**Hand-over note: visit to a supplier of automated left-luggage equipment**

The customer sells handling units to machine builders, who fit them into glazed cloakrooms for hotels and stations. They want a six-axis industrial robot arm on a pedestal, with a two-tine luggage fork, to replace night staff. They plan 1,200 a year. The builders also want to fit their own tools.

**Work**
- Payload 50 kg at the tool flange, fork included. A full box weighs up to 30 kg.
- Boxes are 700 mm deep and 400 mm high. Two channels underneath, 32 mm wide and high, lie 264 mm apart between centres.
- Reach 2,061 mm from the swivel axis to the wrist centre.
- Shelves lie 0.6 to 2.4 m above the floor. The rack's face is 1.8 m from the swivel axis, and racks may stand all round.
- Half a turn with a full box within 2 s.
- Repeatability ±0.1 mm, for the builders' other jobs.

**Site**
- Tool interface ISO 9409-1-100-6-M8.
- The floor has eight M24 anchors on a 200 mm grid, three by three without the middle one. Steelwork below the arm's foot stays within a 650 mm square.
- 950 kg at most, everything included, because of upper floors.
- 200 V three-phase, 4 kW on average. The control cabinet stands outside the room. Its cables come up through a floor duct and must unplug.
- IP54.
- One fitter must be able to exchange a damaged wrist on site in half a day.

**Money and our works**
- Works cost of €16,000 without the cabinet.
- We are a machining and sheet-metal works with outside foundries. We cannot generate spiral bevel teeth, and fine finishing of gear flanks has to be sent out.

# The design

**What a 30 kg box asks of the arm**

The box's centre lies about 0.66 m from the wrist centre when the fork is level. I estimate 17 kg for the fork, 13 for the wrist, 27 for the forearm, 75 for the elbow housing with its motors and 110 for the lower arm. Stretched out level, the static torques are:

- Shoulder: (30×2.58 + 17×2.32 + 13×1.92 + 27×1.47 + 75×1.02 + 110×0.42) × 9.81 = about 2,980 N m.
- Elbow: (30×1.71 + 17×1.45 + 13×1.05 + 27×0.6 + 75×0.15) × 9.81 = about 1,150 N m.
- Bend, and roll with the wrist bent square: (30×0.66 + 17×0.4) × 9.81 = about 260 N m.
- Twist: (30×0.38 + 17×0.07) × 9.81 = about 120 N m.

**Design decisions**

1. **Raise the arm 870 mm.** To enter the top shelf, the wrist centre stands 1,347 mm ahead of the shoulder and 2,536 mm above the floor. On the floor the shoulder would be only 540 mm high, and the wrist √(1,347² + 1,996²) = 2,408 mm away. The arm spans 1,916 mm. On the pedestal the distance is 1,756 mm. The column is 508 mm square section with a 12.7 mm wall. The anchors lie inside it, so a 260 mm hatch reaches them.

2. **Split the reach.** The shoulder stands 145 mm ahead of the swivel axis, the lower arm is 870 mm long, and the forearm lies 210 mm up and 1,025 mm forward: 145 + 870 + √(210² + 1,025²) = 2,061 mm.

3. **No counterbalance.** A spring or gas cylinder would allow a smaller shoulder motor, but adds pivots and service. A 4.4 kW motor through 141:1 has to hold the load without one; on estimated masses a full box takes 2,980 of its 3,136 N m, and the full 50 kg takes slightly more than that.

4. **Wrist motors at the elbow.** On the wrist, three 8 kg motors would add 24×1.05×9.81 = 247 N m at the shoulder. That makes about 3,230 N m, over its rated 3,136. So they sit on an 18 mm plate at the back of the elbow's gear case and drive through spur pairs and two concentric shafts.

5. **Buy the reducers with their main bearings.** Planetary gearboxes would need separate joint bearings and bring more backlash. Two-stage cycloidal units carry the links themselves; only the wrist bend has a second bearing on its far side. With 80% efficiency, capped by each reducer, the axes give:

| Axis | Needs, N m | Rated / peak, N m | Speed | Motor |
|---|---|---|---|---|
| Swivel | acceleration | 1,960 / 4,900 | 180°/s | 3,460 rpm |
| Shoulder | 2,980 | 3,136 / 7,840 | 178°/s | 4,180 rpm |
| Elbow | 1,150 | 1,433 / 3,580 | 178°/s | 4,180 rpm |
| Roll | 260 | 412 / 1,030 | 250°/s | 4,400 rpm |
| Bend | 260 | 409 / 1,020 | 250°/s | 3,940 rpm |
| Twist | 120 | 245 / 610 | 360°/s | 3,600 rpm |

   The motors allow 4,500 rpm. The shoulder's brake holds 43×141 = 6,060 N m. The roll reducer sees about 820 N m of tilt and bears 1,600.

6. **Keep the swivel's centre open.** A motor on the axis would force the cables outside, where they would wrap round the base. The motor stands on a tower 140 mm off the axis and drives a hollow reducer through 26 and 86 teeth. Three trunks pass up a 66 mm tube. At least 1,040 mm of each is free to twist, about 173° a metre over half a turn. A fixed stop would cost part of the full turn, so a lug on the turret pushes over a pivoted dog.

7. **Iron below, aluminium above.** The lower arm is a hollow ductile iron casting with 11 mm walls. At mid-length its stress is only about 8 MPa, so stiffness decides; aluminium of the same section would bend more than twice as far. Beyond the elbow mass counts more, so those castings are A356-T6. The wrist's neck, 76 mm outside and 62 inside, sees about 14 MPa.

8. **Carry the twist past the bend axis with spur gears.** An inclined shaft needs more bevels set at odd angles. Three 27-tooth gears of module 1.5 lie flat under one cover, between two mitre pairs. The bevels have straight stub teeth that an end mill can cut, since we cannot generate spirals.

9. **Let the wrist unplug.** Its two input shafts meet the long shafts in splines. Twelve M6 screws, a spigot and a dowel in a radial slot hold it, so it comes off whole. The inner shaft is 17.46 mm thick and turns at 60×41 = 2,460 rpm. I estimate its whirl at 3,200 rpm, still to be tested.

10. **Lead the harness round the outside of shoulder and elbow.** Seven 14 mm leads form a 42 mm bunch, held by saddles on steel brackets; between them each lead bends by itself. The elbow's loop has 1,240 mm between its clamps and needs 1,150. The fork's conduit hangs free beside the forearm.

11. **Round tines.** Steel bars of 25.4 mm leave 3.3 mm on each side in the channels. Half a box puts 147×0.35 = 51 N m on each. At the 22 mm shank that is about 49 MPa.

**Making 1,200 a year**

- Base, turret, lower arm, elbow housing, forearm and both wrist bodies: sand castings, machined at seats and joints. Welding these hollow shapes would take far more labour, and with a works cost of €16,000 to aim at, that decides for casting.
- Pedestal: sawn section and laser-cut plates, welded; the top is faced afterwards.
- Gears: turned, hobbed or milled, and case-hardened. Only the flanks of the four motor stages go out for honing.
- Brackets, hatch cover and grease cap: laser-cut sheet, bent where needed.
- Side cover, bend cover, tool flange, cable tube and long shafts: machined from bar or tube.
- Fork: milled aluminium with nickel-plated tines.
- Bought: motors with brakes and encoders, reducers, bearings, seals, connectors and cables.

**Assembly and service**

1. Weld, paint and anchor the pedestal.
2. Join turret, swivel reducer, base and cable tube, and thread the trunks before their seal closes. Set them on the pedestal and fit the stop dog, then bolt the foot down and add the swivel motor.
3. Fit the shoulder reducer and motor, then the lower arm.
4. Hang on the elbow housing with its reducers and elbow motor.
5. Add forearm, long shafts, motor plate and wrist motors.
6. Build and shim the wrist on a bench, plug it on and bolt it.
7. Grease, thread the harness, close the connector plate and mount the fork.

Each grease room has plugs for filling and draining. Reamed gauge holes across each axis set its zero.

**Check against the brief**

- 30 kg box with fork: to be tested. On these mass estimates the shoulder needs 2,980 of its 3,136 N m, or about 3,060 with some 8 kg of harness and grease near the elbow, and a 3 kg clamp, which the fork still lacks, takes nearly all the rest at full stretch.
- Full 50 kg: not met yet on these estimates. Another 3 kg at the box's centre makes about 3,140 N m, just past the rated 3,136. So before release the links must be weighed and made lighter, or the shoulder needs a larger reducer and motor.
- Box channels: met, 264 mm centres.
- Reach: met, 2,061 mm.
- Shelves: met. Drawing a box back from the lowest one bends the wrist up about 83°; 105° is allowed.
- Racks all round: met for boxes up to 0.8 m wide. The swivel turns ±180°, and a drawn-in box ends 1.4 + 0.35 = 1.75 m from the axis, with its corners inside 1.8 m.
- Half a turn with a full box in 2 s: not met yet. The drive can do it: stretched inertia is about 600 kg m², so 4,900/600 = 8.2 rad/s² and 1.0 + 0.4 = 1.4 s, before the motor's own inertia; 2 s leaves room for 4,900/3.14 = 1,560 kg m² in all. But nothing clamps the box. Drawn in, its centre runs 1.4 m from the axis, and at 2 rad/s that is 5.6 m/s² outward, so the fork has to tilt up as it swings. Tilt alone can't be trusted with 30 kg: without friction it takes about 30°, and at the lowest shelf's height 83 + 30 = 113° is past the 105° allowed. Braking can also tip the box sideways off the tines. Before release the fork needs a clamp that holds the box down as well as in and stays shut without power, tested by cutting the power in mid-turn with a full box; it may weigh 50 − 30 − 17 = 3 kg at most. Where it grips the box and what opens it are still to be worked out, and so is its wiring: the fork's supply is laid out for 0.1 A at 24 V and one sensor signal, with no output to work a clamp.
- ±0.1 mm: to be tested.
- Tool interface and floor anchors: met, with six M8 on a 100 mm circle round a 63 mm recess, and eight 26 mm holes on the 200 mm grid. Spare signal wires and air hoses up the arm, for the builders' own tools, aren't in the model yet and must be laid out.
- 650 mm square: met, 550 mm.
- 950 kg: met, 832 kg estimated.
- 200 V: met, all six motors are made for it. 4 kW average: to be tested over a real cycle.
- Unplugging: met, three plugs at the base.
- IP54: to be tested.
- Wrist exchange in half a day: to be tested.
- €16,000: not costed; reducers, motors and castings must be priced before release. Three like wrist motors, shared side gears, sand castings and a plain welded pedestal serve it.

Trade-offs I accept: the free conduit limits roll and twist to ±90° and upward bend to 105° while the fork is on. Straight bevels will run louder than spirals. The concentric shafts couple the wrist axes, so the controller must compensate.

design.py (build123d, millimetres) builds the pieces and their assembly, and ends with product, the parts list, where each made piece names the folder of its shop programs. Its other words: bodies: what moves as one, the first standing still; joins: how the copies of a body hold; joints: a tree, each at 0 in the pose drawn; stops: copies that meet at the end of a range; couples: gears, screws, belts and cables; followers: pushed along until they touch; cables: drawn only; order: each copy with the way it comes from, and how far; show: about six seconds of the product at work; stands: false if it is held, hung or bolted down; mounted: what a wall, door or bench holds; pushed: stays until it is moved on; yearly: how many are made in a year; spec: the ratings, loads, sizes and flows of such a product; drives: what moves each axis; tools: tool points with their payload; tolerances: datums, sizes and fits that matter, by piece. Part 1 of 5:

FILE: design.py
"""Six-axis industrial robot arm, 50 kg payload and 2061 mm reach, on a pedestal, with a two-tine luggage fork."""
import math
from functools import cache
from typing import NamedTuple

from build123d import *


# ---------------------------------------------------------------- axes and pose
PEDESTAL_H = 870
SHOULDER_X, SHOULDER_Z = 145, 540
ARM_L = 870
ELBOW_RISE, FOREARM_L = 210, 1025
FLANGE_X = 175
POSE = {"swivel": 49.5, "shoulder": -49, "elbow": -49, "roll": 0, "bend": 30, "twist": 0}
TRAVEL = {"swivel": (-180, 180), "shoulder": (-90, 135), "elbow": (-80, 206), "roll": (-360, 360), "bend": (-125, 125), "twist": (-360, 360)}
# set in the controller while the fork is on, so that its conduit neither winds up nor folds back on to the forearm
FORK_LIMITS = {"roll": (-90, 90), "bend": (-105, TRAVEL["bend"][1]), "twist": (-90, 90)}
TOOL_TILT = 30

BASE = Pos(0, 0, PEDESTAL_H)
TURRET = BASE * Rot(0, 0, POSE["swivel"])
ARM = TURRET * Pos(SHOULDER_X, 0, SHOULDER_Z) * Rot(0, POSE["shoulder"], 0)
ELBOW = ARM * Pos(0, 0, ARM_L) * Rot(0, -POSE["elbow"], 0)
FOREARM = ELBOW * Pos(FOREARM_L, 0, ELBOW_RISE)
WRIST = FOREARM * Rot(0, POSE["bend"], 0)
TOOL = WRIST * Pos(FLANGE_X, 0, 0) * Rot(0, -TOOL_TILT, 0)

# ---------------------------------------------------------------- shop standards
STOCK, DRAFT = 3, 2  # machining stock and draft of the sand castings
LEAD_IN = 0.5
EDGE_BREAK = 0.5  # on the cut edges that a hand meets
SLOT_PLAY = 1  # either way, along the slot that takes a clocking dowel
BACKLASH = 0.08  # taken off each tooth
TRUE_POSITION = 0.05  # of seats and dowel holes
LARGE_POSITION, LINK_POSITION = 0.08, 0.12  # of those in the large castings, and at the far ends of lower arm and forearm, which are calibrated
END_PLACE = 0.1  # either way, of the faces that set the end play of the two long shafts
SPLINE_MODULE, SPLINE_PLAY = 0.6, 0.05  # involute splines
HOB_ROOM, LONG_HOB_ROOM = 8, 10  # the neck that their hob runs out in, before a low and a high shoulder
SPLINE_ANGLE = 25
SLIP, PRESS, JOURNAL = 0.02, 0.03, 0.01  # taken off a shaft that slides in; added to one that is pressed in, and to a bearing's seat
GASKET_T, GASKET_GAP = 1, 0.8  # free and squeezed
SHEET, THICK_SHEET, BEND_K = 3.04, 6.35, 0.43
BEND_R = {SHEET: 4, THICK_SHEET: 8}
PITCH = {3: 0.5, 4: 0.7, 5: 0.8, 6: 1, 8: 1.25, 10: 1.5, 12: 1.75, 16: 2, 20: 2.5}
CLEARANCE = {3: 3.4, 4: 4.5, 5: 5.5, 6: 6.6, 8: 9, 10: 11, 12: 13.5, 16: 17.5, 20: 22}
HEAD = {3: 5.5, 4: 7, 5: 8.5, 6: 10, 8: 13, 10: 16, 12: 18, 16: 24, 20: 30}  # ISO 4762
SOCKET = {3: 2.5, 4: 3, 5: 4, 6: 5, 8: 6, 10: 8, 12: 10, 16: 14, 20: 17}
WASHERS = {6: (6.4, 12, 1.6), 8: (8.4, 16, 1.6), 10: (10.5, 20, 2), 20: (21, 37, 3)}  # ISO 7089, 300 HV
CLINCH = {4: (5.4, 7.9, 2), 6: (8.7, 11, 4)}  # self-clinching nuts: hole, body, height
HERE, FLIP = Location(), Rot(180, 0, 0)


def along(axis, x=0, y=0, z=0):
    """A place whose z points along the named axis."""
    way = [int(axis[0] + "1") * (axis[1] == name) for name in "XYZ"]
    return Plane((x, y, z), (0, 1, 0) if axis[1] == "X" else (1, 0, 0), way).location


def radial(angle, r, z):
    """A place on a drum, whose z points outward."""
    return Rot(0, 0, angle) * along("+X", r, 0, z)


def polar(r, angle, x=0, y=0):
    return x + r * math.cos(math.radians(angle)), y + r * math.sin(math.radians(angle))


def circle_of(d, count, start=None):
    return [polar(d / 2, (180 / count if start is None else start) + k * 360 / count) for k in range(count)]


def corners(x0, x1, y0, y1):
    return [(x0, y0), (x1, y0), (x1, y1), (x0, y1)]


def around(width, height, x=0, y=0):
    return corners(x - width / 2, x + width / 2, y - height / 2, y + height / 2)


def both_sides(points):
    return [*points, *[(p[0], -p[1], *p[2:]) for p in reversed(points)]]


class Holes(NamedTuple):
    """Like holes in the face at 'at'. kind: "drill", "ream" or "tap" (d and depth are then the thread's)."""
    at: Location
    points: list
    d: float
    depth: float
    kind: str = "drill"
    through: bool = False
    counterbore: tuple = ()
    tip: float = 140  # the drill's point, in degrees
    mouth: float = 0  # chamfer of a hole that is left open

    @property
    def reach(self):
        """How deep the tap or reamer goes."""
        return self.depth + (2.2 * PITCH[self.d] if self.kind == "tap" and self.through else 0)

    @property
    def drilled(self):
        """Diameter and depth of the drill that goes first."""
        if self.kind == "tap":
            return round(self.d - PITCH[self.d] + 0.01, 1), self.reach + 2 * PITCH[self.d]
        if self.kind == "ream":
            return round(self.d - (0.3 if self.d < 13 else 0.5), 1), self.depth + 0.6
        return self.d, self.depth + self.through


class Bore(NamedTuple):
    """A round cut from 'top' down to the face at 'at'. core: what is open before; a seat is finished to size and has a lead-in."""
    at: Location
    d: float
    top: float
    core: float = 0
    seat: bool = False
    lead_in: bool = True


class Facing(NamedTuple):
    """A rectangle that is milled flat, from 'top' down to the face at 'at'."""
    at: Location
    x0: float
    x1: float
    y0: float
    y1: float
    top: float = STOCK


class Slot(NamedTuple):
    """A blind slot for a dowel in the face at 'at'. It bears along y only."""
    at: Location
    d: float
    depth: float


def slot_toward(at, middle, pivot, d, depth):
    """A slot that points at the dowel or spigot round which it clocks its piece."""
    return Slot(at * Pos(*middle) * Rot(0, 0, math.degrees(math.atan2(pivot[1] - middle[1], pivot[0] - middle[0]))), d, depth)


class Bolts(NamedTuple):
    """Cap screws across the joint face at 'at'; their heads, or their washers, bear 'grip' above it."""
    at: Location
    points: list
    m: int
    grip: float
    length: int
    washer: bool = False

    @property
    def head_z(self):
        return self.grip + (WASHERS[self.m][2] if self.washer else 0)

    def on(self, place):
        return self._replace(at=place * self.at)

    def tapped(self, through=0):
        return Holes(self.at, self.points, self.m, through or math.ceil(self.length - self.head_z + 1.6 * PITCH[self.m]), "tap", bool(through))

    def clear(self, sunk=0):
        bore = (HEAD[self.m] + (1 if self.m < 8 else 2), sunk) if sunk else ()
        return Holes(self.at * Pos(0, 0, self.grip + sunk), self.points, CLEARANCE[self.m], self.grip + sunk, "drill", True, bore)


def pair(x, y, dx, dy):
    return [(x - dx / 2, y - dy / 2), (x + dx / 2, y + dy / 2)]


class Pad(NamedTuple):
    """A urethane stop pad on a steel sole, with two sunk screws."""
    length: float
    width: float
    height: float

    @property
    def bolts(self):
        return Bolts(HERE, pair(0, 0, self.length / 2, 0), 5, 3, 12)


# ---------------------------------------------------------------- bought drive units
class Reducer(NamedTuple):
    """Two-stage cycloidal reducer with its main bearings: the carrier's face is z = 0, and the body lies above it."""
    d: float
    pilot: float
    carrier: float
    height: float
    flange: tuple
    case_holes: list
    case_m: int
    carrier_holes: list
    carrier_m: int
    input_d: float
    ratio: float
    rated: int
    kg: float
    lid: float = 0  # room for the end plate of a case that is the output
    ways: list = []  # grease passages through the carrier

    def case_bolts(self, length):
        return Bolts(Pos(0, 0, self.flange[1]) * FLIP, self.case_holes, self.case_m, self.flange[1] - self.flange[0], length)

    def carrier_bolts(self, grip, length, washer=False):
        return Bolts(FLIP, self.carrier_holes, self.carrier_m, grip, length, washer)


class Motor(NamedTuple):
    """AC servo motor with brake and encoder: the flange's face is z = 0, the shaft points up and the plugs stand toward +x."""
    square: float
    pilot: float
    circle: float
    m: int
    flange: float
    length: float
    shaft: float
    reach: float
    key: tuple
    kw: float
    torque: float
    brake: float
    kg: float
    lead: float  # diameter of its power cable

    def bolts(self, length):
        return Bolts(FLIP, circle_of(self.circle, 4), self.m, self.flange, length)


def clusters(*rings):
    """Three groups of holes, between a reducer's three crankshafts."""
    return [polar(d / 2, 120 * k + a) for k in range(3) for d, angles in rings for a in angles]


SWIVEL_DRAIN = (118, 80)  # radius and angle at which the grease leaves the swivel reducer
SWIVEL_GEAR = Reducer(368, 310, 260, 102, (68, 95), circle_of(340, 12, 13), 12, circle_of(200, 9), 16, 110, 34.86, 1960, 56, ways=[polar(*SWIVEL_DRAIN)])
SHOULDER_GEAR = Reducer(325, 284, 245, 105, (26, 51), circle_of(304, 16), 12, clusters((210, (-10, 6, 22, 38, 54, 70))), 12, 50, 141, 3136, 44)
ELBOW_GEAR = Reducer(238, 202, 180, 104, (35, 59), circle_of(221, 16), 10, clusters((150, (10, 30, 50)), (108, (16, 44))), 10, 38, 141, 1600, 22)
ROLL_GEAR = Reducer(185, 148, 130, 60, (38, 68), circle_of(166, 12), 8, circle_of(106, 12), 10, 66, 59, 412, 10, 4, [polar(53, -60)])  # bears 1600 N m of tilt
BEND_GEAR = Reducer(172, 144, 100, 62, (28, 46), circle_of(159, 16), 6, circle_of(83, 10), 8, 22, 41, 412, 6.9, 4, circle_of(48, 2))
TWIST_GEAR = Reducer(133, 113, 90, 56, (20, 38), circle_of(123, 16), 5, circle_of(78, 12), 6, 22, 41, 245, 3.8, ways=circle_of(48, 2))
PILOT_L, REGISTER = 10, 2.5  # length of a case's pilot and depth of the recess that takes a carrier
INPUT_BEARING, INPUT_BEARING_Z, GREASE_WAY_D = (22.04, 37, 9), (4, 40), 8  # inside the reducers

# servo motors for 4500 rpm at most, on standard flanges; their ratings are estimated
SWIVEL_MOTOR = Motor(176, 114.3, 200, 12, 18, 168, 35, 62, (10, 3), 3.7, 23.5, 35, 19, 19)
SHOULDER_MOTOR = Motor(176, 114.3, 200, 12, 18, 205, 35, 62, (10, 3), 4.4, 28.4, 43, 24, 19)
ELBOW_MOTOR = Motor(130, 110, 145, 8, 12, 165, 22, 45, (6, 2.5), 2.0, 12.7, 20, 11, 14)
WRIST_MOTOR = Motor(130, 110, 145, 8, 12, 160, 22, 32, (6, 2.5), 0.85, 5.4, 10, 8, 12)
MOTOR_PILOT_L, MOTOR_COLLAR, ENCODER_L = 5, 12, 32

# ball bearings: bore, outside, width
BEARINGS = {"6820": (100, 125, 13), "6817": (85, 110, 13), "6812": (60, 78, 10), "6011": (55, 90, 18), "6808": (40, 52, 7), "6007": (35, 62, 14), "6906": (30, 47, 9), "6806": (30, 42, 7),
            "6903": (17, 30, 7), "6002": (15, 32, 9), "6902": (15, 28, 7), "6802": (15, 24, 5), "6000": (10, 26, 8), "6900": (10, 22, 6), "608": (8, 22, 7)}
TUBE_SEAL, SHOULDER_SEAL, ELBOW_SEAL, ROLL_SEAL, BEND_SEAL = (75, 95, 10), (50, 68, 8), (38, 52, 7), (50, 68, 8), (40, 52, 5)  # DIN 3760
# circlips by their size, DIN 471 on shafts and DIN 472 in bores: groove's diameter, ring's other diameter, ring's thickness, groove's width, height of the lugs
CIRCLIPS = {14: (13.4, 17.6, 1, 1.1, 3.5), 15: (14.3, 18.7, 1, 1.1, 3.6), 27: (25.6, 31.8, 1.2, 1.3, 4.6), 30: (28.6, 35.6, 1.5, 1.6, 5), 35: (33, 40.8, 1.5, 1.6, 5.6),
            55: (52, 62, 2, 2.15, 7.2), 32: (33.7, 27.3, 1.2, 1.3, 5.4), 47: (49.5, 40.7, 1.75, 1.85, 6.4), 62: (65, 54, 2, 2.15, 7.3)}
SHIM_T = 0.5  # a pack of DIN 988 shims, made up in steps of 0.1 to set a bevel gear's depth of mesh
SHIM, GEAR_SHIM, SUPPORT_WASHER, GEAR_WASHER = (50, 61.8, SHIM_T), (15.1, 21, SHIM_T), (50, 61.8, 3), (10.1, 16, 0.5)  # DIN 988
END_WASHERS = {5: (5.3, 20, 1.5), 6: (6.4, 30, 2), 10: (10.5, 43, 4), 16: (17, 40, 4)}
OVERRUN = 2  # degrees past either end of its travel at which swivel, shoulder and elbow meet their buffers
GAUGE_HOLE = (5, 6)  # a reamed pair lies across each axis, and takes a two-pin gauge at the axis's zero only

# ---------------------------------------------------------------- pedestal
COLUMN_W, COLUMN_R = 508, 25.4
COLUMN_WALL = 12.7
PEDESTAL_PLATE_T, PEDESTAL_TOP_W = 25.4, 550
PEDESTAL_TOP_T = 24  # faced flat after welding
ANCHOR_PITCH, ANCHOR_D = 200, 26  # for M24 floor anchors
ANCHOR_HOLES = [(i * ANCHOR_PITCH, j * ANCHOR_PITCH) for i in (-1, 0, 1) for j in (-1, 0, 1) if i or j]
HATCH_D, HATCH_COVER_D, HATCH_AT = 260, 300, along("+Y", 0, COLUMN_W / 2, 180)  # the anchors are reached through the column's far side
HATCH_BOLTS = Bolts(HERE, circle_of(282, 6), 6, SHEET, 12)

# ---------------------------------------------------------------- base
FOOT = both_sides([(230, 135), (138, 219), (-140, 219), (-234, 184)])
FOOT_T = 22
DRUM_R, DRUM_H = 182, 210
DRUM_WALL, DECK_Z = 15, (135, 160)
BOX_X, BOX_HALF, BOX_H, BOX_WALL = -388, 138, 215, 15
BOX_BACK, BOX_NECK_HALF = -245, 104
BASE_RIBS = (44, -44, 131, -131)
RIB_BOSS_D, RIB_BOSS_AT = 30, radial(BASE_RIBS[1], DRUM_R + 15, 166)
SWIVEL_AT = along("+Z", z=DECK_Z[1])
FOOT_BOLTS = Bolts(HERE, both_sides([(205, 115), (115, 195), (-115, 195), (-208, 161)]), 20, FOOT_T, 50, True)
FOOT_DOWELS, FOOT_DOWEL, COVER_DOWEL = [(0, 205), (0, -205)], (12, 24, 12), (6, 16, 10)  # diameter, length, depth in the part that holds it
SWIVEL_CARRIER_BOLTS = SWIVEL_GEAR.carrier_bolts(DECK_Z[1] - DECK_Z[0], 50).on(SWIVEL_AT)
CABLE_TUBE_BORE, CABLE_TUBE_L, CABLE_TUBE_FLANGE = 66, 191, (106, 6)
CABLE_BUSH_Z, CABLE_BUSH = DECK_Z[0] - CABLE_TUBE_FLANGE[1], (60, 78, 24)  # bore, collar, length
CABLE_TUBE_BOLTS = Bolts(FLIP, circle_of(92, 4), 6, CABLE_TUBE_FLANGE[1], 16)
DRAIN_AT = radial(SWIVEL_DRAIN[1], DRUM_R + 2, sum(DECK_Z) / 2)
SWIVEL_GAUGE_ANGLE = 20
# A lug under the turret pushes the stop dog over against one of the box's two blocks, so the swivel makes one whole turn and no more.
DOG_AT, DOG_T, DOG_HALF, DOG_SWING = Pos(-352, 0, BOX_H + 7), 25.4, 18, 14
DOG = both_sides([(160, 10, 4), (106, DOG_HALF, 10), (34, DOG_HALF, 10), (20, 24, 10), (-24, 24, 22)])
DOG_BUSH, DOG_BUSH_SUNK, DOG_EYE = (16.5, 27.98, 31), 5, 28.3
DOG_PIVOT_BOLT = Bolts(DOG_AT * Pos(0, 0, -DOG_BUSH_SUNK), [(0, 0)], 16, DOG_BUSH[2] + END_WASHERS[16][2], 55)
DOG_PAD, DOG_PADS_AT = Pad(56, 22, 16), [along(axis, 75, side * DOG_HALF, DOG_T / 2) for axis, side in (("-Y", -1), ("+Y", 1))]
STOP_BLOCK_X, STOP_BLOCK_Y, STOP_BLOCK_Z = (-315, -255), 112, (BOX_H - 5, BOX_H + 28)
PANEL_SEAT = Plane((BOX_X, 0, 0), (0, -1, 0), (-1, 0, 0)).location
PANEL_AT = PANEL_SEAT * Pos(0, 0, GASKET_GAP)
PANEL_FACE = PANEL_AT * Pos(0, 0, SHEET)
PANEL = corners(-133, 133, 3, 212)
PANEL_BOLTS = Bolts(PANEL_SEAT, [(126 * i, BOX_H / 2 + 97.5 * j) for i in (-1, 0, 1) for j in (-1, 0, 1) if i or j], 5, SHEET + GASKET_GAP, 12)


class Inlet(NamedTuple):
    """A connector in the plate: its middle, the pitches of its four screws, and its cut-out."""
    middle: tuple
    pitch: tuple
    cut: tuple

    @property
    def bolts(self):
        return Bolts(PANEL_FACE * Pos(*self.middle), around(*self.pitch), 4, 4, 10)


POWER_INLET = Inlet((75, 76), (32, 103), (35, 82))  # heavy-duty connector of size 16 B
WRIST_INLET = Inlet((4, 72), (32, 83), (35, 60))  # heavy-duty connector of size 10 B
SIGNAL_INLET = Inlet((-66, 72), (39.7, 39.7), (42,))  # MIL-DTL-5015, shell size 28
HOOD_L, GLAND_Y = 88, -10
SPARE_AT, AIR_INLETS = (-66, 146), [(69, 160), (105, 160)]
SPARE_BOLTS = Bolts(PANEL_FACE * Pos(*SPARE_AT), [(-30, 0), (30, 0)], 4, 4, 10)
BOARD, STANDOFF_H, BOARD_PLUG_X = (60, 40, 1.6), 8, 16  # encoder battery board
BOARD_AT = PANEL_AT * Pos(22, 160, -STANDOFF_H) * FLIP
BOARD_BOLTS = Bolts(HERE, corners(-25, 25, -15, 15), 3, BOARD[2], 6)
BATTERY_AT = PANEL_AT * Pos(-66, 183, -STANDOFF_H) * FLIP
BATTERY_BOLTS = Bolts(BATTERY_AT, [(-33, 0), (33, 0)], 3, 4, 10)
WELD_STUD, LUG_L = (6, 10), 16
EARTH_STUDS_AT = [PANEL_AT * Pos(108, y) * FLIP * Rot(0, 0, -90) for y in (95, 48)]  # one for each wire; the paint is cleaned off under the lugs
EARTH_BOLT = Bolts(along("-X", BOX_BACK - BOX_WALL - 3, -97, 60) * Rot(0, 0, -90), [(0, 0)], 6, 1, 10)  # the paint is cleaned off under the lug


class Gland(NamedTuple):
    """A cable gland to EN 62444: its thread, its hexagon across the flats, its height, and its place across the connector plate."""
    m: int
    flats: float
    height: float
    x: float


# A plate on four pillars behind the inlets holds a gland for each trunk, so that neither pull nor twist reaches the contacts
GLANDS = {"Power": Gland(40, 46, 36, 68), "Wrist": Gland(25, 30, 30, WRIST_INLET.middle[0]), "Signal": Gland(20, 24, 28, SIGNAL_INLET.middle[0])}
GLAND_PITCH, GLAND_THREAD_L, GLAND_NUT_T = 1.5, 10, 5
PILLAR_L, PILLARS = 60, corners(-29, 39, -32, 32)
PILLAR_FOOT = PANEL_AT * Pos(0, WRIST_INLET.middle[1]) * FLIP
GLAND_PLATE, GLAND_PLATE_AT = corners(-86, 98, -42, 42), PILLAR_FOOT * Pos(0, 0, PILLAR_L)
GLAND_PLATE_BOLTS = Bolts(HERE, PILLARS, WELD_STUD[0], SHEET, 12)

# ---------------------------------------------------------------- turret
TABLE_R, TABLE_Z = 225, (258, 290)
RAIL_X, RAIL_Y, RAIL_TOP = (-80, 160), (186, 214), 326
FORK_PADS, FORK_PAD_Y, FORK_PAD_Z = (-60, 140), 230, 293  # for the transport brackets
HUMP_R, HUMP_TOP = 134, 322
RING_R, RING_Y = 178, (-95, 26)
SHOULDER_MOTOR_Y, SHOULDER_FACE_Y = 30, -103
TOWER_W, TOWER_TOP, TOWER_ANGLE = 136, 474, 122
TOWER_FLOOR_Z = 263  # the swivel reducer's seat is bored right through it
SWIVEL_MODULE, SWIVEL_TEETH, SWIVEL_WHEEL_Z = 2.5, (26, 86), (268, 288)
SWIVEL_BEARING_Z = 294
SLEEVE_BEARING_Z = 312  # carries the swivel pinion next to its teeth
SWIVEL_LUG, SWIVEL_LUG_Z = both_sides([(224, 10), (193, 22)]), 224
TRUNKS = [(26, 0, -14), (16, 14, 13), (12, -13, 16)]  # large motors, wrist motors, signals: diameter and place in the cable seal
TRUNK_LOOPS = [(180, 80, 80, 240), (160, 60, 80, 285), (180, 40, 100, -270)]  # their slack under the deck: heading, radius of bends and of loop, sweep
CABLE_SEAL_Z, CABLE_SEAL_L, CABLE_BOSS_R = 328, 20, 48  # the trunks are gripped here, and twist from here to their glands
TOWER = polar(SWIVEL_MODULE * sum(SWIVEL_TEETH) / 2, TOWER_ANGLE)
TOWER_PAD_AT, TOWER_PAD_HOLES = along("+Y", TOWER[0], TOWER[1] + 90, 424), pair(0, 0, 0, 36)
TOWER_SKIRT_AT = Pos(TOWER[0] - 14, TOWER[1] - 20)
RING_HOLES = pair(0, -135, 116, 0)
LIFTING_LUGS, LIFTING_LUG_R, LIFTING_LUG_Y = (15, -40), 218, (-44, 6)  # degrees forward of upright
SHOULDER_AT = along("+Y", SHOULDER_X, SHOULDER_FACE_Y, SHOULDER_Z)
SWIVEL_MOTOR_AT = along("-Z", *TOWER, TOWER_TOP) * Rot(0, 0, 180)
SHOULDER_MOTOR_AT = along("-Y", SHOULDER_X, SHOULDER_MOTOR_Y, SHOULDER_Z) * Rot(0, 0, -90)
SWIVEL_CASE_BOLTS = SWIVEL_GEAR.case_bolts(45).on(SWIVEL_AT)
SHOULDER_CASE_BOLTS = SHOULDER_GEAR.case_bolts(45).on(SHOULDER_AT)
SWIVEL_MOTOR_BOLTS = SWIVEL_MOTOR.bolts(35).on(SWIVEL_MOTOR_AT)
SHOULDER_MOTOR_BOLTS = SHOULDER_MOTOR.bolts(35).on(SHOULDER_MOTOR_AT)
TURRET_PLUGS = [along("+Z", -78, -16, HUMP_TOP - 1), along("+Z", 70, 70, HUMP_TOP - 1),
                along("+Y", SHOULDER_X, RING_Y[1] - 1, SHOULDER_Z + 118), along("+Y", SHOULDER_X + 118, RING_Y[1] - 1, SHOULDER_Z)]

# ---------------------------------------------------------------- lower arm
# along the arm, half width, outer face, inner face
ARM_ROWS = [(0, 156, -210, -105), (80, 145, -217, -105), (160, 122, -222, -104), (240, 104, -225, -103),
            (320, 93, -229, -104), (400, 86, -234, -116), (480, 83, -238, -132), (560, 82, -241, -139),
            (640, 84, -246, -139), (720, 92, -252, -138), (800, 105, -253, -136), (875, 112, -251, -135)]
ARM_CORNER, ARM_CROWN = 26, 5
ARM_WALL = 11
SHOULDER_HUB_R, DISH_R, DISH_Y = 165, 128, -131
ELBOW_HUB_R, ELBOW_FACE_Y, ELBOW_HUB_Y = 115, -131, -156
CORE_HOLES, CORE_HOLE_D = (337, 625), 66
ARM_BAND = [(z, 83, -238, inner) for z, inner in ((476, -131.5), (484, -132.5))]  # a raised seam across the inner face
GREASE_WELL_D = 70
ARM_PLUGS = [along("-Y", y=DISH_Y), along("-Y", 0, ELBOW_HUB_Y, ARM_L)]
ARM_LUGS = [(224, -128, -212, -120), (684, -108, -236, -165)]  # along the arm, back face, from and to across it
HUB_BOSS_D = 28
HUB_BOSSES_AT = [along("-Y", y=y) * Pos(*polar(141, angle)) for angle, y in ((0, -207), (-60, -166), (-120, -166), (180, -207))]  # round the shoulder's dish
ARM_PLATES = [(228, -230), (575, -247)]  # along the arm, face of the pad
SHOULDER_CARRIER_BOLTS = SHOULDER_GEAR.carrier_bolts(25, 45).on(along("+Y", y=SHOULDER_FACE_Y))
ELBOW_CARRIER_BOLTS = ELBOW_GEAR.carrier_bolts(18, 35).on(along("+Y", 0, ELBOW_FACE_Y, ARM_L))
STOP_BUFFER, BUFFER_STUD = (50, 30), (10, 20)  # diameter and length
STOP_R, STOP_Y, STOP_LUG = 211, -73, (50, 54)  # where the shoulder's buffers sit on the arm's lug; its thickness and its length
STOP_LUG_END = STOP_Y + STOP_BUFFER[0] / 2
STOP_BUFFERS_AT = [along(axis, side * STOP_LUG[0] / 2, STOP_Y, STOP_R) for axis, side in (("-X", -1), ("+X", 1))]
RIDGE_R, RIDGE_ANGLE, RIDGE_Y, ELBOW_PAD = (122, 142), 11, -88, Pad(36, 20, 20)  # the ridge that carries the elbow's pads
RIDGE_AT = along("+Y", z=ARM_L) * Rot(0, 0, 90)
ELBOW_PADS_AT = [RIDGE_AT * Rot(0, 0, side * RIDGE_ANGLE) * along(axis, sum(RIDGE_R) / 2, 0, RIDGE_Y - ELBOW_PAD.length / 2) * Rot(0, 0, 90) for axis, side in (("-Y", -1), ("+Y", 1))]

# ---------------------------------------------------------------- elbow housing and wrist drives
DISC_R, DISC_Y, ELBOW_MOTOR_Y = 125, -68, 2
ELBOW_WEB_T, ELBOW_HEEL_T = 70, 50
WEB_BACK_X, WEB_Z = 96, (-56, 140)
WEB_RIB_T = 24
WEB_OUTLINE = [(WEB_BACK_X, WEB_Z[0]), (112, WEB_Z[0]), (196, 112, 12), (196, WEB_Z[1]), (WEB_BACK_X, WEB_Z[1])]
WEB_THROAT = [(WEB_BACK_X, 88, 12), (70, 102)]  # blends the web's back into the disc
# across the arm, the web swells into the gear case's right wall, and on the left its back edge carries a rib
WEB_SECTION = [(-ELBOW_WEB_T, WEB_Z[0]), (0, WEB_Z[0]), (0, 10, 60), (30, 107, 8), (45, 108), (45, WEB_Z[1]), (-100, WEB_Z[1]), (-ELBOW_WEB_T, 92, 70)]
WEB_WELL, WEB_WELL_AT = [(0, 72), (12, 72, 10), (16, WEB_Z[1]), (0, WEB_Z[1])], Pos(136, -ELBOW_WEB_T / 2)  # cores out the web from the gear case
ELBOW_LUG_ANGLE, ELBOW_LUG_R, ELBOW_LUG_H = -100, (144, 165), 122
ELBOW_STOP_ANGLE = 90 - sum(TRAVEL["elbow"]) / 2
ELBOW_STOP_HALF = 180 - (TRAVEL["elbow"][1] - TRAVEL["elbow"][0]) / 2 - OVERRUN - RIDGE_ANGLE
MOTOR_PLATE_X = (72, 90)
CASE_FRONT, CASE_RIGHT, CASE_LEFT, CASE_TOP = 200, -118, 124, 172
CASE_FLOOR_X = 176
ROLL_BEARING_X, ROLL_CORE_D = 183, 70
PINION_NOSE_X, NOSED = CASE_FLOOR_X + 2, ("roll", "bend")  # the two long pinions run in bearings in the gear case's floor
SIDE_BOSS_D, SIDE_BOSS_AT = 32, along("-Y", 150, CASE_RIGHT + 2, 136)
CASE = [(CASE_RIGHT, -62), (-68, -100), (0, -106, 0), (CASE_LEFT, -100), (CASE_LEFT, 122), (76, CASE_TOP - 3), (0, CASE_TOP, 0), (-72, CASE_TOP - 3), (-80, 86), (CASE_RIGHT, 64)]
MOTOR_PLATE = [(-130, -66), (-112, -66), (-68, -100), (9, -100), (9, -118), (136, -118), (136, 147), (80, 147), (76, CASE_TOP), (-72, CASE_TOP), (-80, 86), (-112, 66), (-130, 66)]
BARREL_R, BARREL_X = 98, 240
ELBOW_AT = along("+Y", y=ELBOW_FACE_Y)
ELBOW_MOTOR_AT = along("-Y", y=ELBOW_MOTOR_Y) * Rot(0, 0, 180)
CASE_AT = along("+X", z=ELBOW_RISE)
ROLL_X = 205
ROLL_AT = along("+X", ROLL_X, 0, ELBOW_RISE)
MOTOR_PLATE_AT = along("+X", MOTOR_PLATE_X[0], 0, ELBOW_RISE)
MOTOR_PLATE_T = MOTOR_PLATE_X[1] - MOTOR_PLATE_X[0]
SPUR_MODULE, SPUR_W = 2, 14


class Stage(NamedTuple):
    """A wrist motor's spur stage: teeth, where the motor stands round the forearm's axis, and the gears' rear face."""
    pinion: int
    wheel: int
    angle: float
    x: float

    @property
    def centre(self):
        return polar(SPUR_MODULE * (self.pinion + self.wheel) / 2, self.angle)


STAGES = {"roll": Stage(38, 68, 49, 144), "bend": Stage(26, 60, -37, 119), "twist": Stage(26, 38, 180, 94)}
PLUG_SIDE = {"roll": 90, "bend": 0, "twist": 90}
WRIST_MOTORS_AT = {axis: MOTOR_PLATE_AT * Pos(*stage.centre) * Rot(0, 0, PLUG_SIDE[axis]) for axis, stage in STAGES.items()}
ELBOW_CASE_BOLTS = ELBOW_GEAR.case_bolts(45).on(ELBOW_AT)
ELBOW_MOTOR_BOLTS = ELBOW_MOTOR.bolts(25).on(ELBOW_MOTOR_AT)
ROLL_CARRIER_BOLTS = ROLL_GEAR.carrier_bolts(27, 45, True).on(ROLL_AT)
WRIST_MOTOR_BOLTS = WRIST_MOTOR.bolts(25)._replace(points=[(s.centre[0] + u, v - s.centre[1]) for s in STAGES.values() for u, v in circle_of(WRIST_MOTOR.circle, 4)])
MOTOR_PLATE_BOLTS = Bolts(Pos(0, 0, MOTOR_PLATE_T) * FLIP, [(-78, 81), (7, 92), (115, -14), (66, -159), (0, -162), (-60, -159), (-69, -110), (-88, -71)], 6, 11, 25)
MOTOR_PLATE_DOWELS, MOTOR_PLATE_DOWEL_SEAT = [(45, -94), (32, 162)], (6.03, 9)  # the first locates the plate in a hole, the second clocks it in a slot
ELBOW_PLUGS = [along("+Y", -84, -1, 0), along("+Y", 0, -1, -84), along("+Y", 125, CASE_LEFT - 1, 145), along("+Z", 112, 40, ELBOW_RISE + CASE_TOP - 3)]
ROLL_INLET_X, ROLL_INLET_L = 188, 58.5  # grease goes up from the gear case's underside and forward into the roll reducer
ROLL_INLET_AT = CASE_AT * Pos(*ROLL_GEAR.ways[0]) * along("-Y", 0, -ROLL_INLET_L, ROLL_INLET_X)

# ---------------------------------------------------------------- forearm: x from the elbow
FOREARM_X = (ROLL_X + ROLL_GEAR.flange[1], 879)
FOREARM_FLANGE_T, FOREARM_SPIGOT, NECK_SPIGOT_D = 18, 5, BEARINGS["6007"][1] - SLIP
FOREARM_SKIN = [(67, 291), (65, 365), (53, 420), (48, 835), (53, 855)]  # radius, x
FOREARM_ROOM = [(31, 255), (31, 294), (42, 305), (42, 420), (39, 825), (20, 855), (20, 895)]
ROLL_FRONT_BEARING_X, ROLL_SEAL_X = FOREARM_X[0] - FOREARM_SPIGOT, 282  # the roll reducer's input ends in the forearm's root
ROLL_OUTLET_R, ROLL_OUTLET_AT = 52, radial(0, ROLL_GEAR.d / 2 - 0.2, FOREARM_X[0] + FOREARM_FLANGE_T / 2)  # where its grease comes out
FOREARM_BOLTS = Bolts(Pos(0, 0, FOREARM_X[0]), ROLL_GEAR.case_holes, 8, FOREARM_FLANGE_T, 35, True)
TUBE_D, TUBE_BORE, INNER_SHAFT_D = 31.75, 20.637, 17.462  # stock sizes of the two concentric shafts; the inner one would whirl at 3200 rpm and runs at 2460
SMALL_SPLINE, TUBE_SPLINE = 22, 43  # teeth

# ---------------------------------------------------------------- wrist: from the wrist centre
NECK_R, NECK_FLANGE_R, NECK_X = 38, 53, (FOREARM_X[1] - FOREARM_L, -128)
HAUNCH_D, HAUNCH_L, HAUNCH_X, HAUNCH_ANGLE = 64, 102, -112, -13  # the neck swells into the bend reducer's flange
NOSE_Y, BEND_FACE_Y = 41, -50
CHEEK_R, CHEEK_Y, SIDE_COVER_T = 46, (44, 73), 12
BEND_RING_Y = -58
TOOL_FLANGE_D, TOOL_FLANGE_T = 125, 15  # ISO 9409-1-100-6-M8
TOOL_CIRCLE, TOOL_RECESS, TOOL_PIN = 100, (63, 6), 8  # ISO 9409-1-100-6-M8
BEVEL_MODULE, BEND_BEVEL, MITRE = 2, (28, 9), (18, 7)  # teeth, face width
BEVEL_ADDENDUM, BEVEL_FLANK, BEVEL_ROOT = 0.7, 0.75, 1.1  # in modules from the pitch cone: stub teeth, within an end mill's reach
SIDE_MODULE, SIDE_TEETH, SIDE_GEAR_Y = 1.5, 27, (60, 72)
IDLER_X = SIDE_MODULE * SIDE_TEETH
CROSS_X = 2 * IDLER_X
CROSS_BEARING_Y, BEND_SEAL_Y, GEAR_FLOOR_Y, TRUNNION_Y = 33, 45.5, 58, (29, 40, 43)
CROSS_HUB_Y, SUPPORT_BEARING_Y, IDLER_BEARING_Y = CROSS_BEARING_Y + BEARINGS["6002"][2], GEAR_FLOOR_Y - BEARINGS["6808"][2], GEAR_FLOOR_Y - BEARINGS["608"][2]
COVER_BEARING_Y = SIDE_GEAR_Y[1] + GEAR_WASHER[2]  # the bearings in the side cover stand 0.5 off their floors
PINION_LEDGE, PINION_END, MITRE_END, BEND_WHEEL_END = 36, 136, 27, 44
PINION_BEARING_X, MITRE_BEARING_X, NOSE_BEARING_X = (PINION_LEDGE + SUPPORT_WASHER[2] + SHIM_T, 116), (27, 99), 153  # back from the wrist centre
NOSE_CLIP_X = NOSE_BEARING_X - 6  # a spacer keeps its lugs out of the plane of the tube's circlip
PINION_CLIP_X = PINION_BEARING_X[1] + BEARINGS["6007"][2]
BEND_AT = along("-Y", y=BEND_FACE_Y)
TWIST_AT = along("-X", FLANGE_X - TOOL_FLANGE_T)
WRIST_FRONT = FLANGE_X - TOOL_FLANGE_T - TWIST_GEAR.flange[1]
TWIST_GAUGE_X = 104  # under the barrel, clear of its sloping back
CHEEK = both_sides([(WRIST_FRONT - 3, CHEEK_R, 14), (-CHEEK_R, CHEEK_R, CHEEK_R - 1)])
NECK_CIRCLE, NECK_DOWEL, NECK_DOWEL_R = 92, (8, 20, 10), 44
NECK_BOLTS = Bolts(along("+X", NECK_X[0]), circle_of(NECK_CIRCLE, 12), 6, NECK_X[1] - NECK_X[0], 35, True)
BEND_CARRIER_BOLTS = Bolts(HERE, BEND_GEAR.carrier_holes, 8, 48, 60)
BEND_COVER_H, BEND_COVER_RIM = 26, 14
BEND_CASE_BOLTS = Bolts(Pos(0, 0, BEND_GEAR.flange[0]), BEND_GEAR.case_holes, 6, 23, 35)
GREASE_CAP_D = 96
GREASE_CAP_BOLTS = Bolts(Pos(0, 0, BEND_COVER_H), circle_of(82, 12), 4, SHEET, 10)
TWIST_CASE_BOLTS = TWIST_GEAR.case_bolts(28).on(TWIST_AT)
FLANGE_BOLTS = Bolts(HERE, TWIST_GEAR.carrier_holes, 6, 8, 16)
SIDE_COVER_AT = along("+Y", y=CHEEK_Y[1])
SIDE_COVER_BOLTS = Bolts(HERE, both_sides([(-26, 26), (40, 36), (100, 35)]), 5, 6, 16)
SIDE_COVER_DOWELS = [(10, 37), (70, -37)]
KEEPER_WASHER = (4.3, 12, 1)  # ISO 7093; two lap over the support bearing's outer ring
KEEPER_BOLTS = Bolts(along("+Y", y=GEAR_FLOOR_Y), both_sides([polar(30.5, 100)]), 4, KEEPER_WASHER[2], 8)
# grease goes in by the first and out by the second: through the bend's bevels and reducer, and through the twist's
BEND_PORTS = along("+Z", 0, 5, NECK_R + 0.3), Pos(0, -52, BEND_COVER_H)
TWIST_PORTS = along("+Z", 106, 0, TWIST_GEAR.d / 2 + 0.3), radial(-30, TOOL_FLANGE_D / 2 - 0.2, 4.5)

# ---------------------------------------------------------------- fork tool: from the middle of the flange, level
ADAPTER = (160, 116, 16)
FORK_X, FORK_HALF, FORK_Z, FORK_PLATE_T = (-4, 156), 162, -76, 12.7
TINE_BLOCK = (60, 68)
TINE_D, TINE_Y, TINE_Z, TINE_TIP = 25.4, 132, -32, 832
TINE_SHANK = (22, 70)
ADAPTER_AT = Rot(0, TOOL_TILT, 0) * along("+X")
WEDGE_FOOT, WEDGE_TOP_X = (32, 130), 84
ADAPTER_BOLTS = Bolts(HERE, circle_of(TOOL_CIRCLE, 6, 0), 8, 7, 20)
WEDGE_BOLTS = Bolts(Pos(0, 0, ADAPTER[2]) * FLIP, corners(-69, 69, -30, 30), 8, ADAPTER[2], 30)
FORK_BOLTS = Bolts(along("-Z", z=FORK_Z), corners(50, 112, -55, 55), 8, 4.5, 20)
TINE_BLOCK_BOLTS = Bolts(FLIP, corners(20, 140, -18, 18), 8, 4.5, 20)
TINE_BLOCKS_AT = [Pos(FORK_X[0], side * TINE_Y, FORK_Z) for side in (-1, 1)]
TINE_BOLT = Bolts(along("-X", FORK_X[1] - FORK_X[0] - TINE_SHANK[1], 0, TINE_Z - FORK_Z), [(0, 0)], 10, 60, 80)
SENSOR = (30, 168, 17)
SENSOR_AT = Pos(FORK_X[0] + SENSOR[0] / 2, 0, FORK_Z)
SENSOR_BOLTS = Bolts(SENSOR_AT, [(0, -91), (0, 91)], 4, 4, 10)
SENSOR_HEAD, SENSOR_HEAD_AT = (18, 32, 20), along("+X", WEDGE_FOOT[1], 0, TINE_Z)  # looks out between the tines
SENSOR_HEAD_BOLTS = Bolts(SENSOR_HEAD_AT, pair(0, 0, 44, 0), 4, 4, 10)

# ---------------------------------------------------------------- harness brackets
HARNESS_D, SADDLE_SPAN = 42, 72
HARNESS_LEAD_D = HARNESS_D / 3  # six leads lie round a seventh
JUNCTION = (64, 130, 46)  # connector block of the harness


class Bracket(NamedTuple):
    """Sheet metal in the flat: bends are (x, angle), fixing holes take M8 screws, and nuts are M6 clinch nuts, or tapped holes in thick sheet."""
    outline: list
    bends: list
    fixing: list
    nuts: list
    spare: list = []  # holes for cable ties
    t: float = SHEET


ARM_PLATE = Bracket(corners(-25, 172, -84, 84), [(40, 25), (68, -25)], pair(0, 0, 0, 84), pair(115, 0, 0, SADDLE_SPAN), both_sides([(92 + 28 * k, 65) for k in range(3)]))
OUTRIGGER = Bracket([(-14, -50), (130, -50), (142, -62), (226, -62), (226, 0), (180, 50), (-14, 50)], [(118, 90)], pair(0, 0, 0, 64), pair(176, -26, SADDLE_SPAN, 0))
JUNCTION_POST = Bracket(corners(-14, 214, -36, 36), [(32, 90)], pair(0, 0, 0, 44), pair(127, 0, JUNCTION[1] + 16, 0))
ELBOW_BRACKET = Bracket([(-48, 40), (6, -56), (74, -56), (264, -92), (282, -92), (282, -140), (370, -140), (370, 60), (314, 60), (282, -12), (264, -12), (74, 26), (22, 26), (0, 66)],
                        [(66, 76), (272, -76)], [polar(36, 120), polar(36, 300)], pair(324, -45, SADDLE_SPAN, 0))
TOP_GUIDE = Bracket([(-32, 28), (-32, -14), (38, -14), (52, -60), (88, -60), (88, -112), (68, -112), (68, -168), (132, -168), (160, -144), (160, 8), (88, 8), (88, -12), (76, -12), (60, 28)],
                    [(32, -8)], pair(-6, 0, 24, 0), pair(114, -128, SADDLE_SPAN, 0), t=THICK_SHEET)  # anchors the harness, and leans in to pass the lower arm
SIDE_POST = Bracket(corners(-20, 188, -45, 45), [], pair(0, 0, 0, 44), pair(105, 0, JUNCTION[1] + 16, 0))
ARM_PLATES_AT = [along("-Y", 0, y, z) * Rot(0, 0, -90) for z, y in ARM_PLATES]
OUTRIGGER_AT = along("+Z", -30, -sum(RAIL_Y) / 2, RAIL_TOP + 1) * Rot(0, 0, -90)
JUNCTION_POST_AT = along("+Z", -190, -27, TABLE_Z[1] + 25) * Rot(0, 0, 180)
ELBOW_BRACKET_AT = along("-Y", 160, CASE_RIGHT - 3, ELBOW_RISE) * Rot(0, 0, -30)
TOP_GUIDE_AT = along("-Y", 120, CASE_RIGHT - 3, ELBOW_RISE + 36) * Rot(0, 0, 90)
SIDE_POST_AT = along("+Y", 150, CASE_LEFT + 6, ELBOW_RISE) * Rot(0, 0, -90)


def fixing(bracket, at):
    thick = bracket.t > SHEET
    return Bolts(at, bracket.fixing, 8, bracket.t, 20 if thick else 16, thick)


# ================================================================ features
def rounded(points, r=0):
    """A polygon with round corners; a third number is that corner's own radius."""
    with BuildSketch() as sketch:
        area = sum(a[0] * b[1] - a[1] * b[0] for a, b in zip(points, [*points[1:], points[0]]))
        Polygon(*[p[:2] for p in (points if area > 0 else points[::-1])], align=None)
        for x, y, radius in [(*p, r)[:3] for p in points]:
            if radius:
                fillet(sketch.vertices().sort_by_distance((x, y, 0))[0], radius)
    return sketch.sketch


def pad(points, z0, z1, at=HERE, r=0, taper=0, edge=0, mode=Mode.ADD):
    """An outline extruded from z0 to z1, with draft, and a radius on its far edge."""
    way = Plane(at).z_dir * math.copysign(1, z1 - z0)
    face = (at * Pos(0, 0, z0) * rounded(points, r)).face()
    with BuildPart(mode=Mode.PRIVATE) as solid:
        extrude(face if z1 > z0 else -face, abs(z1 - z0), taper=taper)
        if edge:
            fillet(solid.faces().sort_by(Axis((0, 0, 0), way))[-1].edges(), edge)
    add(solid.part, mode=mode)


def turned(profile, at=HERE, r=0, mode=Mode.ADD):
    """A (radius, z) outline revolved about the z of 'at'."""
    revolve(at * Plane.XZ.location * rounded(profile, r), Axis(at), mode=mode)


def disc(d, z0, z1, at=HERE, bore=0, mode=Mode.ADD):
    turned(corners(bore / 2, d / 2, z0, z1), at, mode=mode)


def steps(z, *lands, inside=False):
    """The (radius, z) line of a stepped shaft or bore that starts at z; each land is (diameter, z of its end). Edges that stand out get a lead-in."""
    line, way = [], -1 if inside else 1
    for k, (d, end) in enumerate(lands):
        rises = [way * (d - lands[j][0]) / 2 if 0 <= j < len(lands) else math.inf for j in (k - 1, k + 1)]
        first, last = [LEAD_IN if rise > 2 else 0.3 if rise > 0.45 else 0 for rise in rises]
        line += [(d / 2 - way * first, z)] * bool(first) + [(d / 2, z + first), (d / 2, end - last)] + [(d / 2 - way * last, end)] * bool(last)
        z = end
    return line


class Turning(NamedTuple):
    """A round piece: its outside and its bore as (radius, z) lines, and the grooves outside and recesses inside as (diameter, from, to)."""
    outside: list
    inside: list = []
    grooves: list = []
    recesses: list = []

    @property
    def bore(self):
        return 2 * min(r for r, _ in self.inside)


def lathe(shape):
    turned(shape.outside + (shape.inside[::-1] or [(0, shape.outside[-1][1]), (0, shape.outside[0][1])]))
    for d, z0, z1 in shape.grooves:
        disc(d + 6, z0, z1, bore=d, mode=Mode.SUBTRACT)
    for recess in shape.recesses:
        disc(*recess, mode=Mode.SUBTRACT)


def clip_groove(size, z, side=1):
    """The groove of a circlip that lies on one side of the face at z."""
    return CIRCLIPS[size][0], *sorted((z, z + side * CIRCLIPS[size][3]))


def cut_outline(cut):
    """The (radius, z) outline of a bore or hole."""
    r = cut.d / 2
    if isinstance(cut, Bore):
        mouth = [(r, cut.top - LEAD_IN), (r + LEAD_IN, cut.top)] if cut.seat and cut.lead_in else [(r, cut.top)]
        return [(0, 0), (r, 0), *mouth, (0, cut.top)]
    drill, deep = cut.drilled
    line = [(0, -deep - drill / 2 / math.tan(math.radians(cut.tip / 2))), (drill / 2, -deep)]
    line += {"tap": [(drill / 2, -cut.reach), (r, -cut.reach)], "ream": [(r, -deep)]}.get(cut.kind, [])
    if cut.counterbore:
        line += [(r, -cut.counterbore[1]), (cut.counterbore[0] / 2, -cut.counterbore[1])]
    if cut.mouth:
        line += [(line[-1][0], -cut.mouth), (line[-1][0] + cut.mouth, 0)]
    return [*line, (line[-1][0], 1.5), (0, 1.5)]


def machine(*cuts):
    """Takes facings, bores, slots and holes out of the piece."""
    cutters = []
    for cut in cuts:
        with BuildPart(mode=Mode.PRIVATE) as cutter:
            if isinstance(cut, Facing):
                pad(corners(*cut[1:5]), 0, cut.top + 0.5)
            elif isinstance(cut, Slot):
                with BuildSketch(Plane.XY.offset(-cut.depth)):
                    SlotCenterToCenter(2 * SLOT_PLAY, cut.d)
                extrude(amount=cut.depth + 1)
            else:
                turned(cut_outline(cut))
        cutters += [cut.at * Pos(*p) * cutter.part for p in (cut.points if isinstance(cut, Holes) else [(0, 0)])]
    add(cutters, mode=Mode.SUBTRACT)


def rim_of(shape, at):
    """The outline of the flat face at 'at'."""
    plane = Plane(at)
    faces = [face for face in shape.faces().filter_by(plane) if plane.contains(face.center(), 0.01)]
    return min(faces, key=lambda face: face.distance_to(plane.origin)).outer_wire()


def break_edges(part, places):
    chamfer([edge for at in places for edge in rim_of(part.part, at).edges()], EDGE_BREAK)


def grease_port(at, wall):
    """A spot-faced M10 hole into a grease room."""
    return Holes(at * Pos(0, 0, 1), [(0, 0)], 10, wall, "tap", True, (18, 1))


def wrist_port(at, wall):
    return Holes(at, [(0, 0)], 6, wall, "tap", True)


def far_mouths(holes, walls):
    """The chamfers where through holes come out, each behind its own wall."""
    return [Holes(holes.at * Pos(*p, -wall) * FLIP, [(0, 0)], holes.d, 2, mouth=holes.mouth) for p, wall in zip(holes.points, walls)]


def gauge_hole(at):
    return Holes(at, [(0, 0)], *GAUGE_HOLE, "ream", tip=118)


class Teeth(NamedTuple):
    """Involute teeth of a spur gear or a spline."""
    module: float
    count: int
    z0: float = 0
    z1: float = 0
    pressure: float = 20
    thinned: float = BACKLASH

    @property
    def tip_d(self):
        return round(self.module * (self.count + 2), 3)

    @property
    def base_r(self):
        return self.module * self.count / 2 * math.cos(math.radians(self.pressure))

    def half_angle(self, r):
        """Half the angle, in degrees, that a tooth takes up at radius r."""
        involute = lambda a: math.tan(a) - a
        at_pitch = (math.pi * self.module / 2 - self.thinned) / (self.module * self.count)
        return math.degrees(at_pitch + involute(math.radians(self.pressure)) - involute(math.acos(min(1, self.base_r / r))))

def spline(count, z0=0, z1=0):
    return Teeth(SPLINE_MODULE, count, z0, z1, SPLINE_ANGLE, SPLINE_PLAY)


def spline_bore(count):
    return round(SPLINE_MODULE * (count - 1.6), 1)


def spline_neck(count, z, length=HOB_ROOM):
    return round(SPLINE_MODULE * (count - 2.8), 1), z, z + length


def spline_outline(count):
    """What the broach takes out of a splined hub."""
    space = spline(count)._replace(thinned=0)
    radii = [SPLINE_MODULE * (count / 2 + height) for height in (-0.9, 0.2, 1.15)]
    return [polar(r, 360 * k / count + side * space.half_angle(r)) for k in range(count) for side in (-1, 1) for r in radii[::-side]]


def spur_teeth(teeth):
    """Cuts the gaps of a spur gear or a splined shaft; a tooth points along +x."""
    count = teeth.count
    root, tip = teeth.module * (count / 2 - 1.25), teeth.tip_d / 2 + 0.1
    start = teeth.base_r if teeth.base_r > root + 0.1 else root
    flank = [polar(r, 180 / count - teeth.half_angle(r)) for r in (root, start, (start + tip) / 2, tip)]
    other = [(x, -y) for x, y in flank]
    with BuildSketch(mode=Mode.PRIVATE) as gap:
        with BuildLine():
            ThreePointArc(*flank[1:])
            ThreePointArc(*other[1:])
            Polyline(flank[3], (tip + 1, 0), other[3])
            Polyline(flank[1], *[flank[0], other[0]] * (start > root), other[1])
        make_face()
    gaps = [(Rot(0, 0, (k + 0.5) * 360 / count) * Pos(0, 0, teeth.z0) * gap.sketch).face() for k in range(count)]
    extrude(gaps, teeth.z1 - teeth.z0, dir=(0, 0, 1), mode=Mode.SUBTRACT)


def on_cone(teeth, height, share=1.0):
    """(radius, z) on a 45 degree bevel gear with its apex at the origin: 'height' above the pitch cone at the heel, 'share' of the way out from the apex."""
    pitch_r, lean = BEVEL_MODULE * teeth / 2, height / math.sqrt(2)
    return (pitch_r + lean) * share, (pitch_r - lean) * share


def toe_share(teeth, face):
    return 1 - face * math.sqrt(2) / (BEVEL_MODULE * teeth)


def bevel_head(teeth, face):
    """The outline of a bevel gear's head: flat front, tip cone, rim and back."""
    toe, heel = [on_cone(teeth, BEVEL_ADDENDUM * BEVEL_MODULE, share) for share in (toe_share(teeth, face), 1)]
    toe, heel, back = [round(v, 1) for v in toe], [round(v, 1) for v in heel], BEVEL_MODULE * teeth / 2 + 4
    return [tuple(toe), tuple(heel), (heel[0], heel[1] + 0.6), (heel[0] - 4.5, back)]


def bevel_gap(teeth):
    """Half a tooth gap at the heel, as (across, height): three points of the flank from the top down, then the bottom of its round root."""
    virtual = teeth * math.sqrt(2)
    pitch_r = BEVEL_MODULE * virtual / 2
    radii = [pitch_r + BEVEL_MODULE * h for h in (BEVEL_ADDENDUM + 0.25, 0.1, -BEVEL_FLANK)]
    flank = [(y, x - pitch_r) for x, y in (polar(r, 180 / virtual - Teeth(BEVEL_MODULE, virtual).half_angle(r)) for r in radii)]
    return [*flank, (0, -BEVEL_ROOT * BEVEL_MODULE)]


def gap_section(teeth, share):
    """Flank, root, flank and top of a bevel gear's gap, so far out from the apex."""
    top, middle, low, bottom = bevel_gap(teeth)
    point = lambda p, side: Vector(on_cone(teeth, p[1], share)[0], side * p[0] * share, on_cone(teeth, p[1], share)[1])
    return [Edge.make_three_point_arc(point(top, 1), point(middle, 1), point(low, 1)),
            Edge.make_three_point_arc(point(low, 1), point(bottom, 1), point(low, -1)),
            Edge.make_three_point_arc(point(low, -1), point(middle, -1), point(top, -1)),
            Edge.make_line(point(top, -1), point(top, 1))]


def root_line(teeth):
    r, z = on_cone(teeth, -BEVEL_ROOT * BEVEL_MODULE)
    return Vector(r, 0, z).normalized()


def bevel_teeth(teeth, face):
    """Cuts the gaps of a straight bevel gear, which run out through its front at the toe's size; a tooth points along +x."""
    toe, heel = [Wire(gap_section(teeth, share)) for share in (toe_share(teeth, face), 1.15)]
    gap = Solid.make_loft([Pos(-4 * root_line(teeth)) * toe, toe, heel], ruled=True)
    add([Rot(0, 0, (k + 0.5) * 360 / teeth) * gap for k in range(teeth)], mode=Mode.SUBTRACT)


class Gear(NamedTuple):
    """A gear or shaft: its blank, its teeth (spur Teeth, or a bevel's count and face), its keyway (width, reach from the axis), the splines on it and the one in it."""
    blank: Turning
    teeth: tuple = ()
    keyway: tuple = ()
    splines: tuple = ()
    socket: tuple = ()

    @property
    def keyed(self):
        """From where to where the keyway runs: right through, or out into the recess of a blind bore."""
        return self.blank.outside[0][1], self.blank.recesses[0][1] if self.blank.recesses else self.blank.outside[-1][1]


def gear(shape, *cuts):
    with BuildPart() as part:
        lathe(shape.blank)
        if isinstance(shape.teeth, Teeth):
            spur_teeth(shape.teeth)
        elif shape.teeth:
            bevel_teeth(*shape.teeth)
        if shape.keyway:
            width, reach = shape.keyway
            pad(corners(0, reach, -width / 2, width / 2), *shape.keyed, mode=Mode.SUBTRACT)
        for teeth in shape.splines:
            spur_teeth(teeth)
        if shape.socket:
            pad(spline_outline(shape.socket.count), shape.socket.z0, shape.socket.z1, mode=Mode.SUBTRACT)
        if cuts:
            machine(*cuts)
    return part.part


def bend_allowance(angle, t):
    return math.radians(abs(angle)) * (BEND_R[t] + BEND_K * t)


def bend_centre(angle, t):
    return t + BEND_R[t] if angle > 0 else -BEND_R[t]


def leg(bracket, count=None):
    """Where the flat's coordinates lie after so many of a bracket's bends (all, if left out)."""
    place = HERE
    for x, angle in bracket.bends[:count]:
        hinge = Pos(x - bend_allowance(angle, bracket.t) / 2, 0, bend_centre(angle, bracket.t))
        place = place * hinge * Rot(0, -angle, 0) * hinge.inverse() * Pos(-bend_allowance(angle, bracket.t), 0, 0)
    return place


def folded(bracket):
    """A bracket, leg by leg and bend by bend."""
    flat, far = rounded(bracket.outline, 4), 500
    edges = [-far, *[x + side * bend_allowance(angle, bracket.t) / 2 for x, angle in bracket.bends for side in (-1, 1)], far]
    with BuildPart() as part:
        for k in range(len(bracket.bends) + 1):
            extrude(leg(bracket, k) * (flat & rounded(corners(edges[2 * k], edges[2 * k + 1], -far, far))), bracket.t)
        for k, (x, angle) in enumerate(bracket.bends):
            start = edges[2 * k + 1]
            span = (flat & rounded(corners(start, x, -far, far))).bounding_box()
            section = leg(bracket, k) * along("+X", start) * rounded(corners(span.min.Y, span.max.Y, 0, bracket.t))
            revolve(section, Axis(leg(bracket, k) * along("-Y" if angle > 0 else "+Y", start, 0, bend_centre(angle, bracket.t))), abs(angle))
        machine(fixing(bracket, HERE).clear(), nut_holes(bracket), spare_holes(bracket))
    return part.part
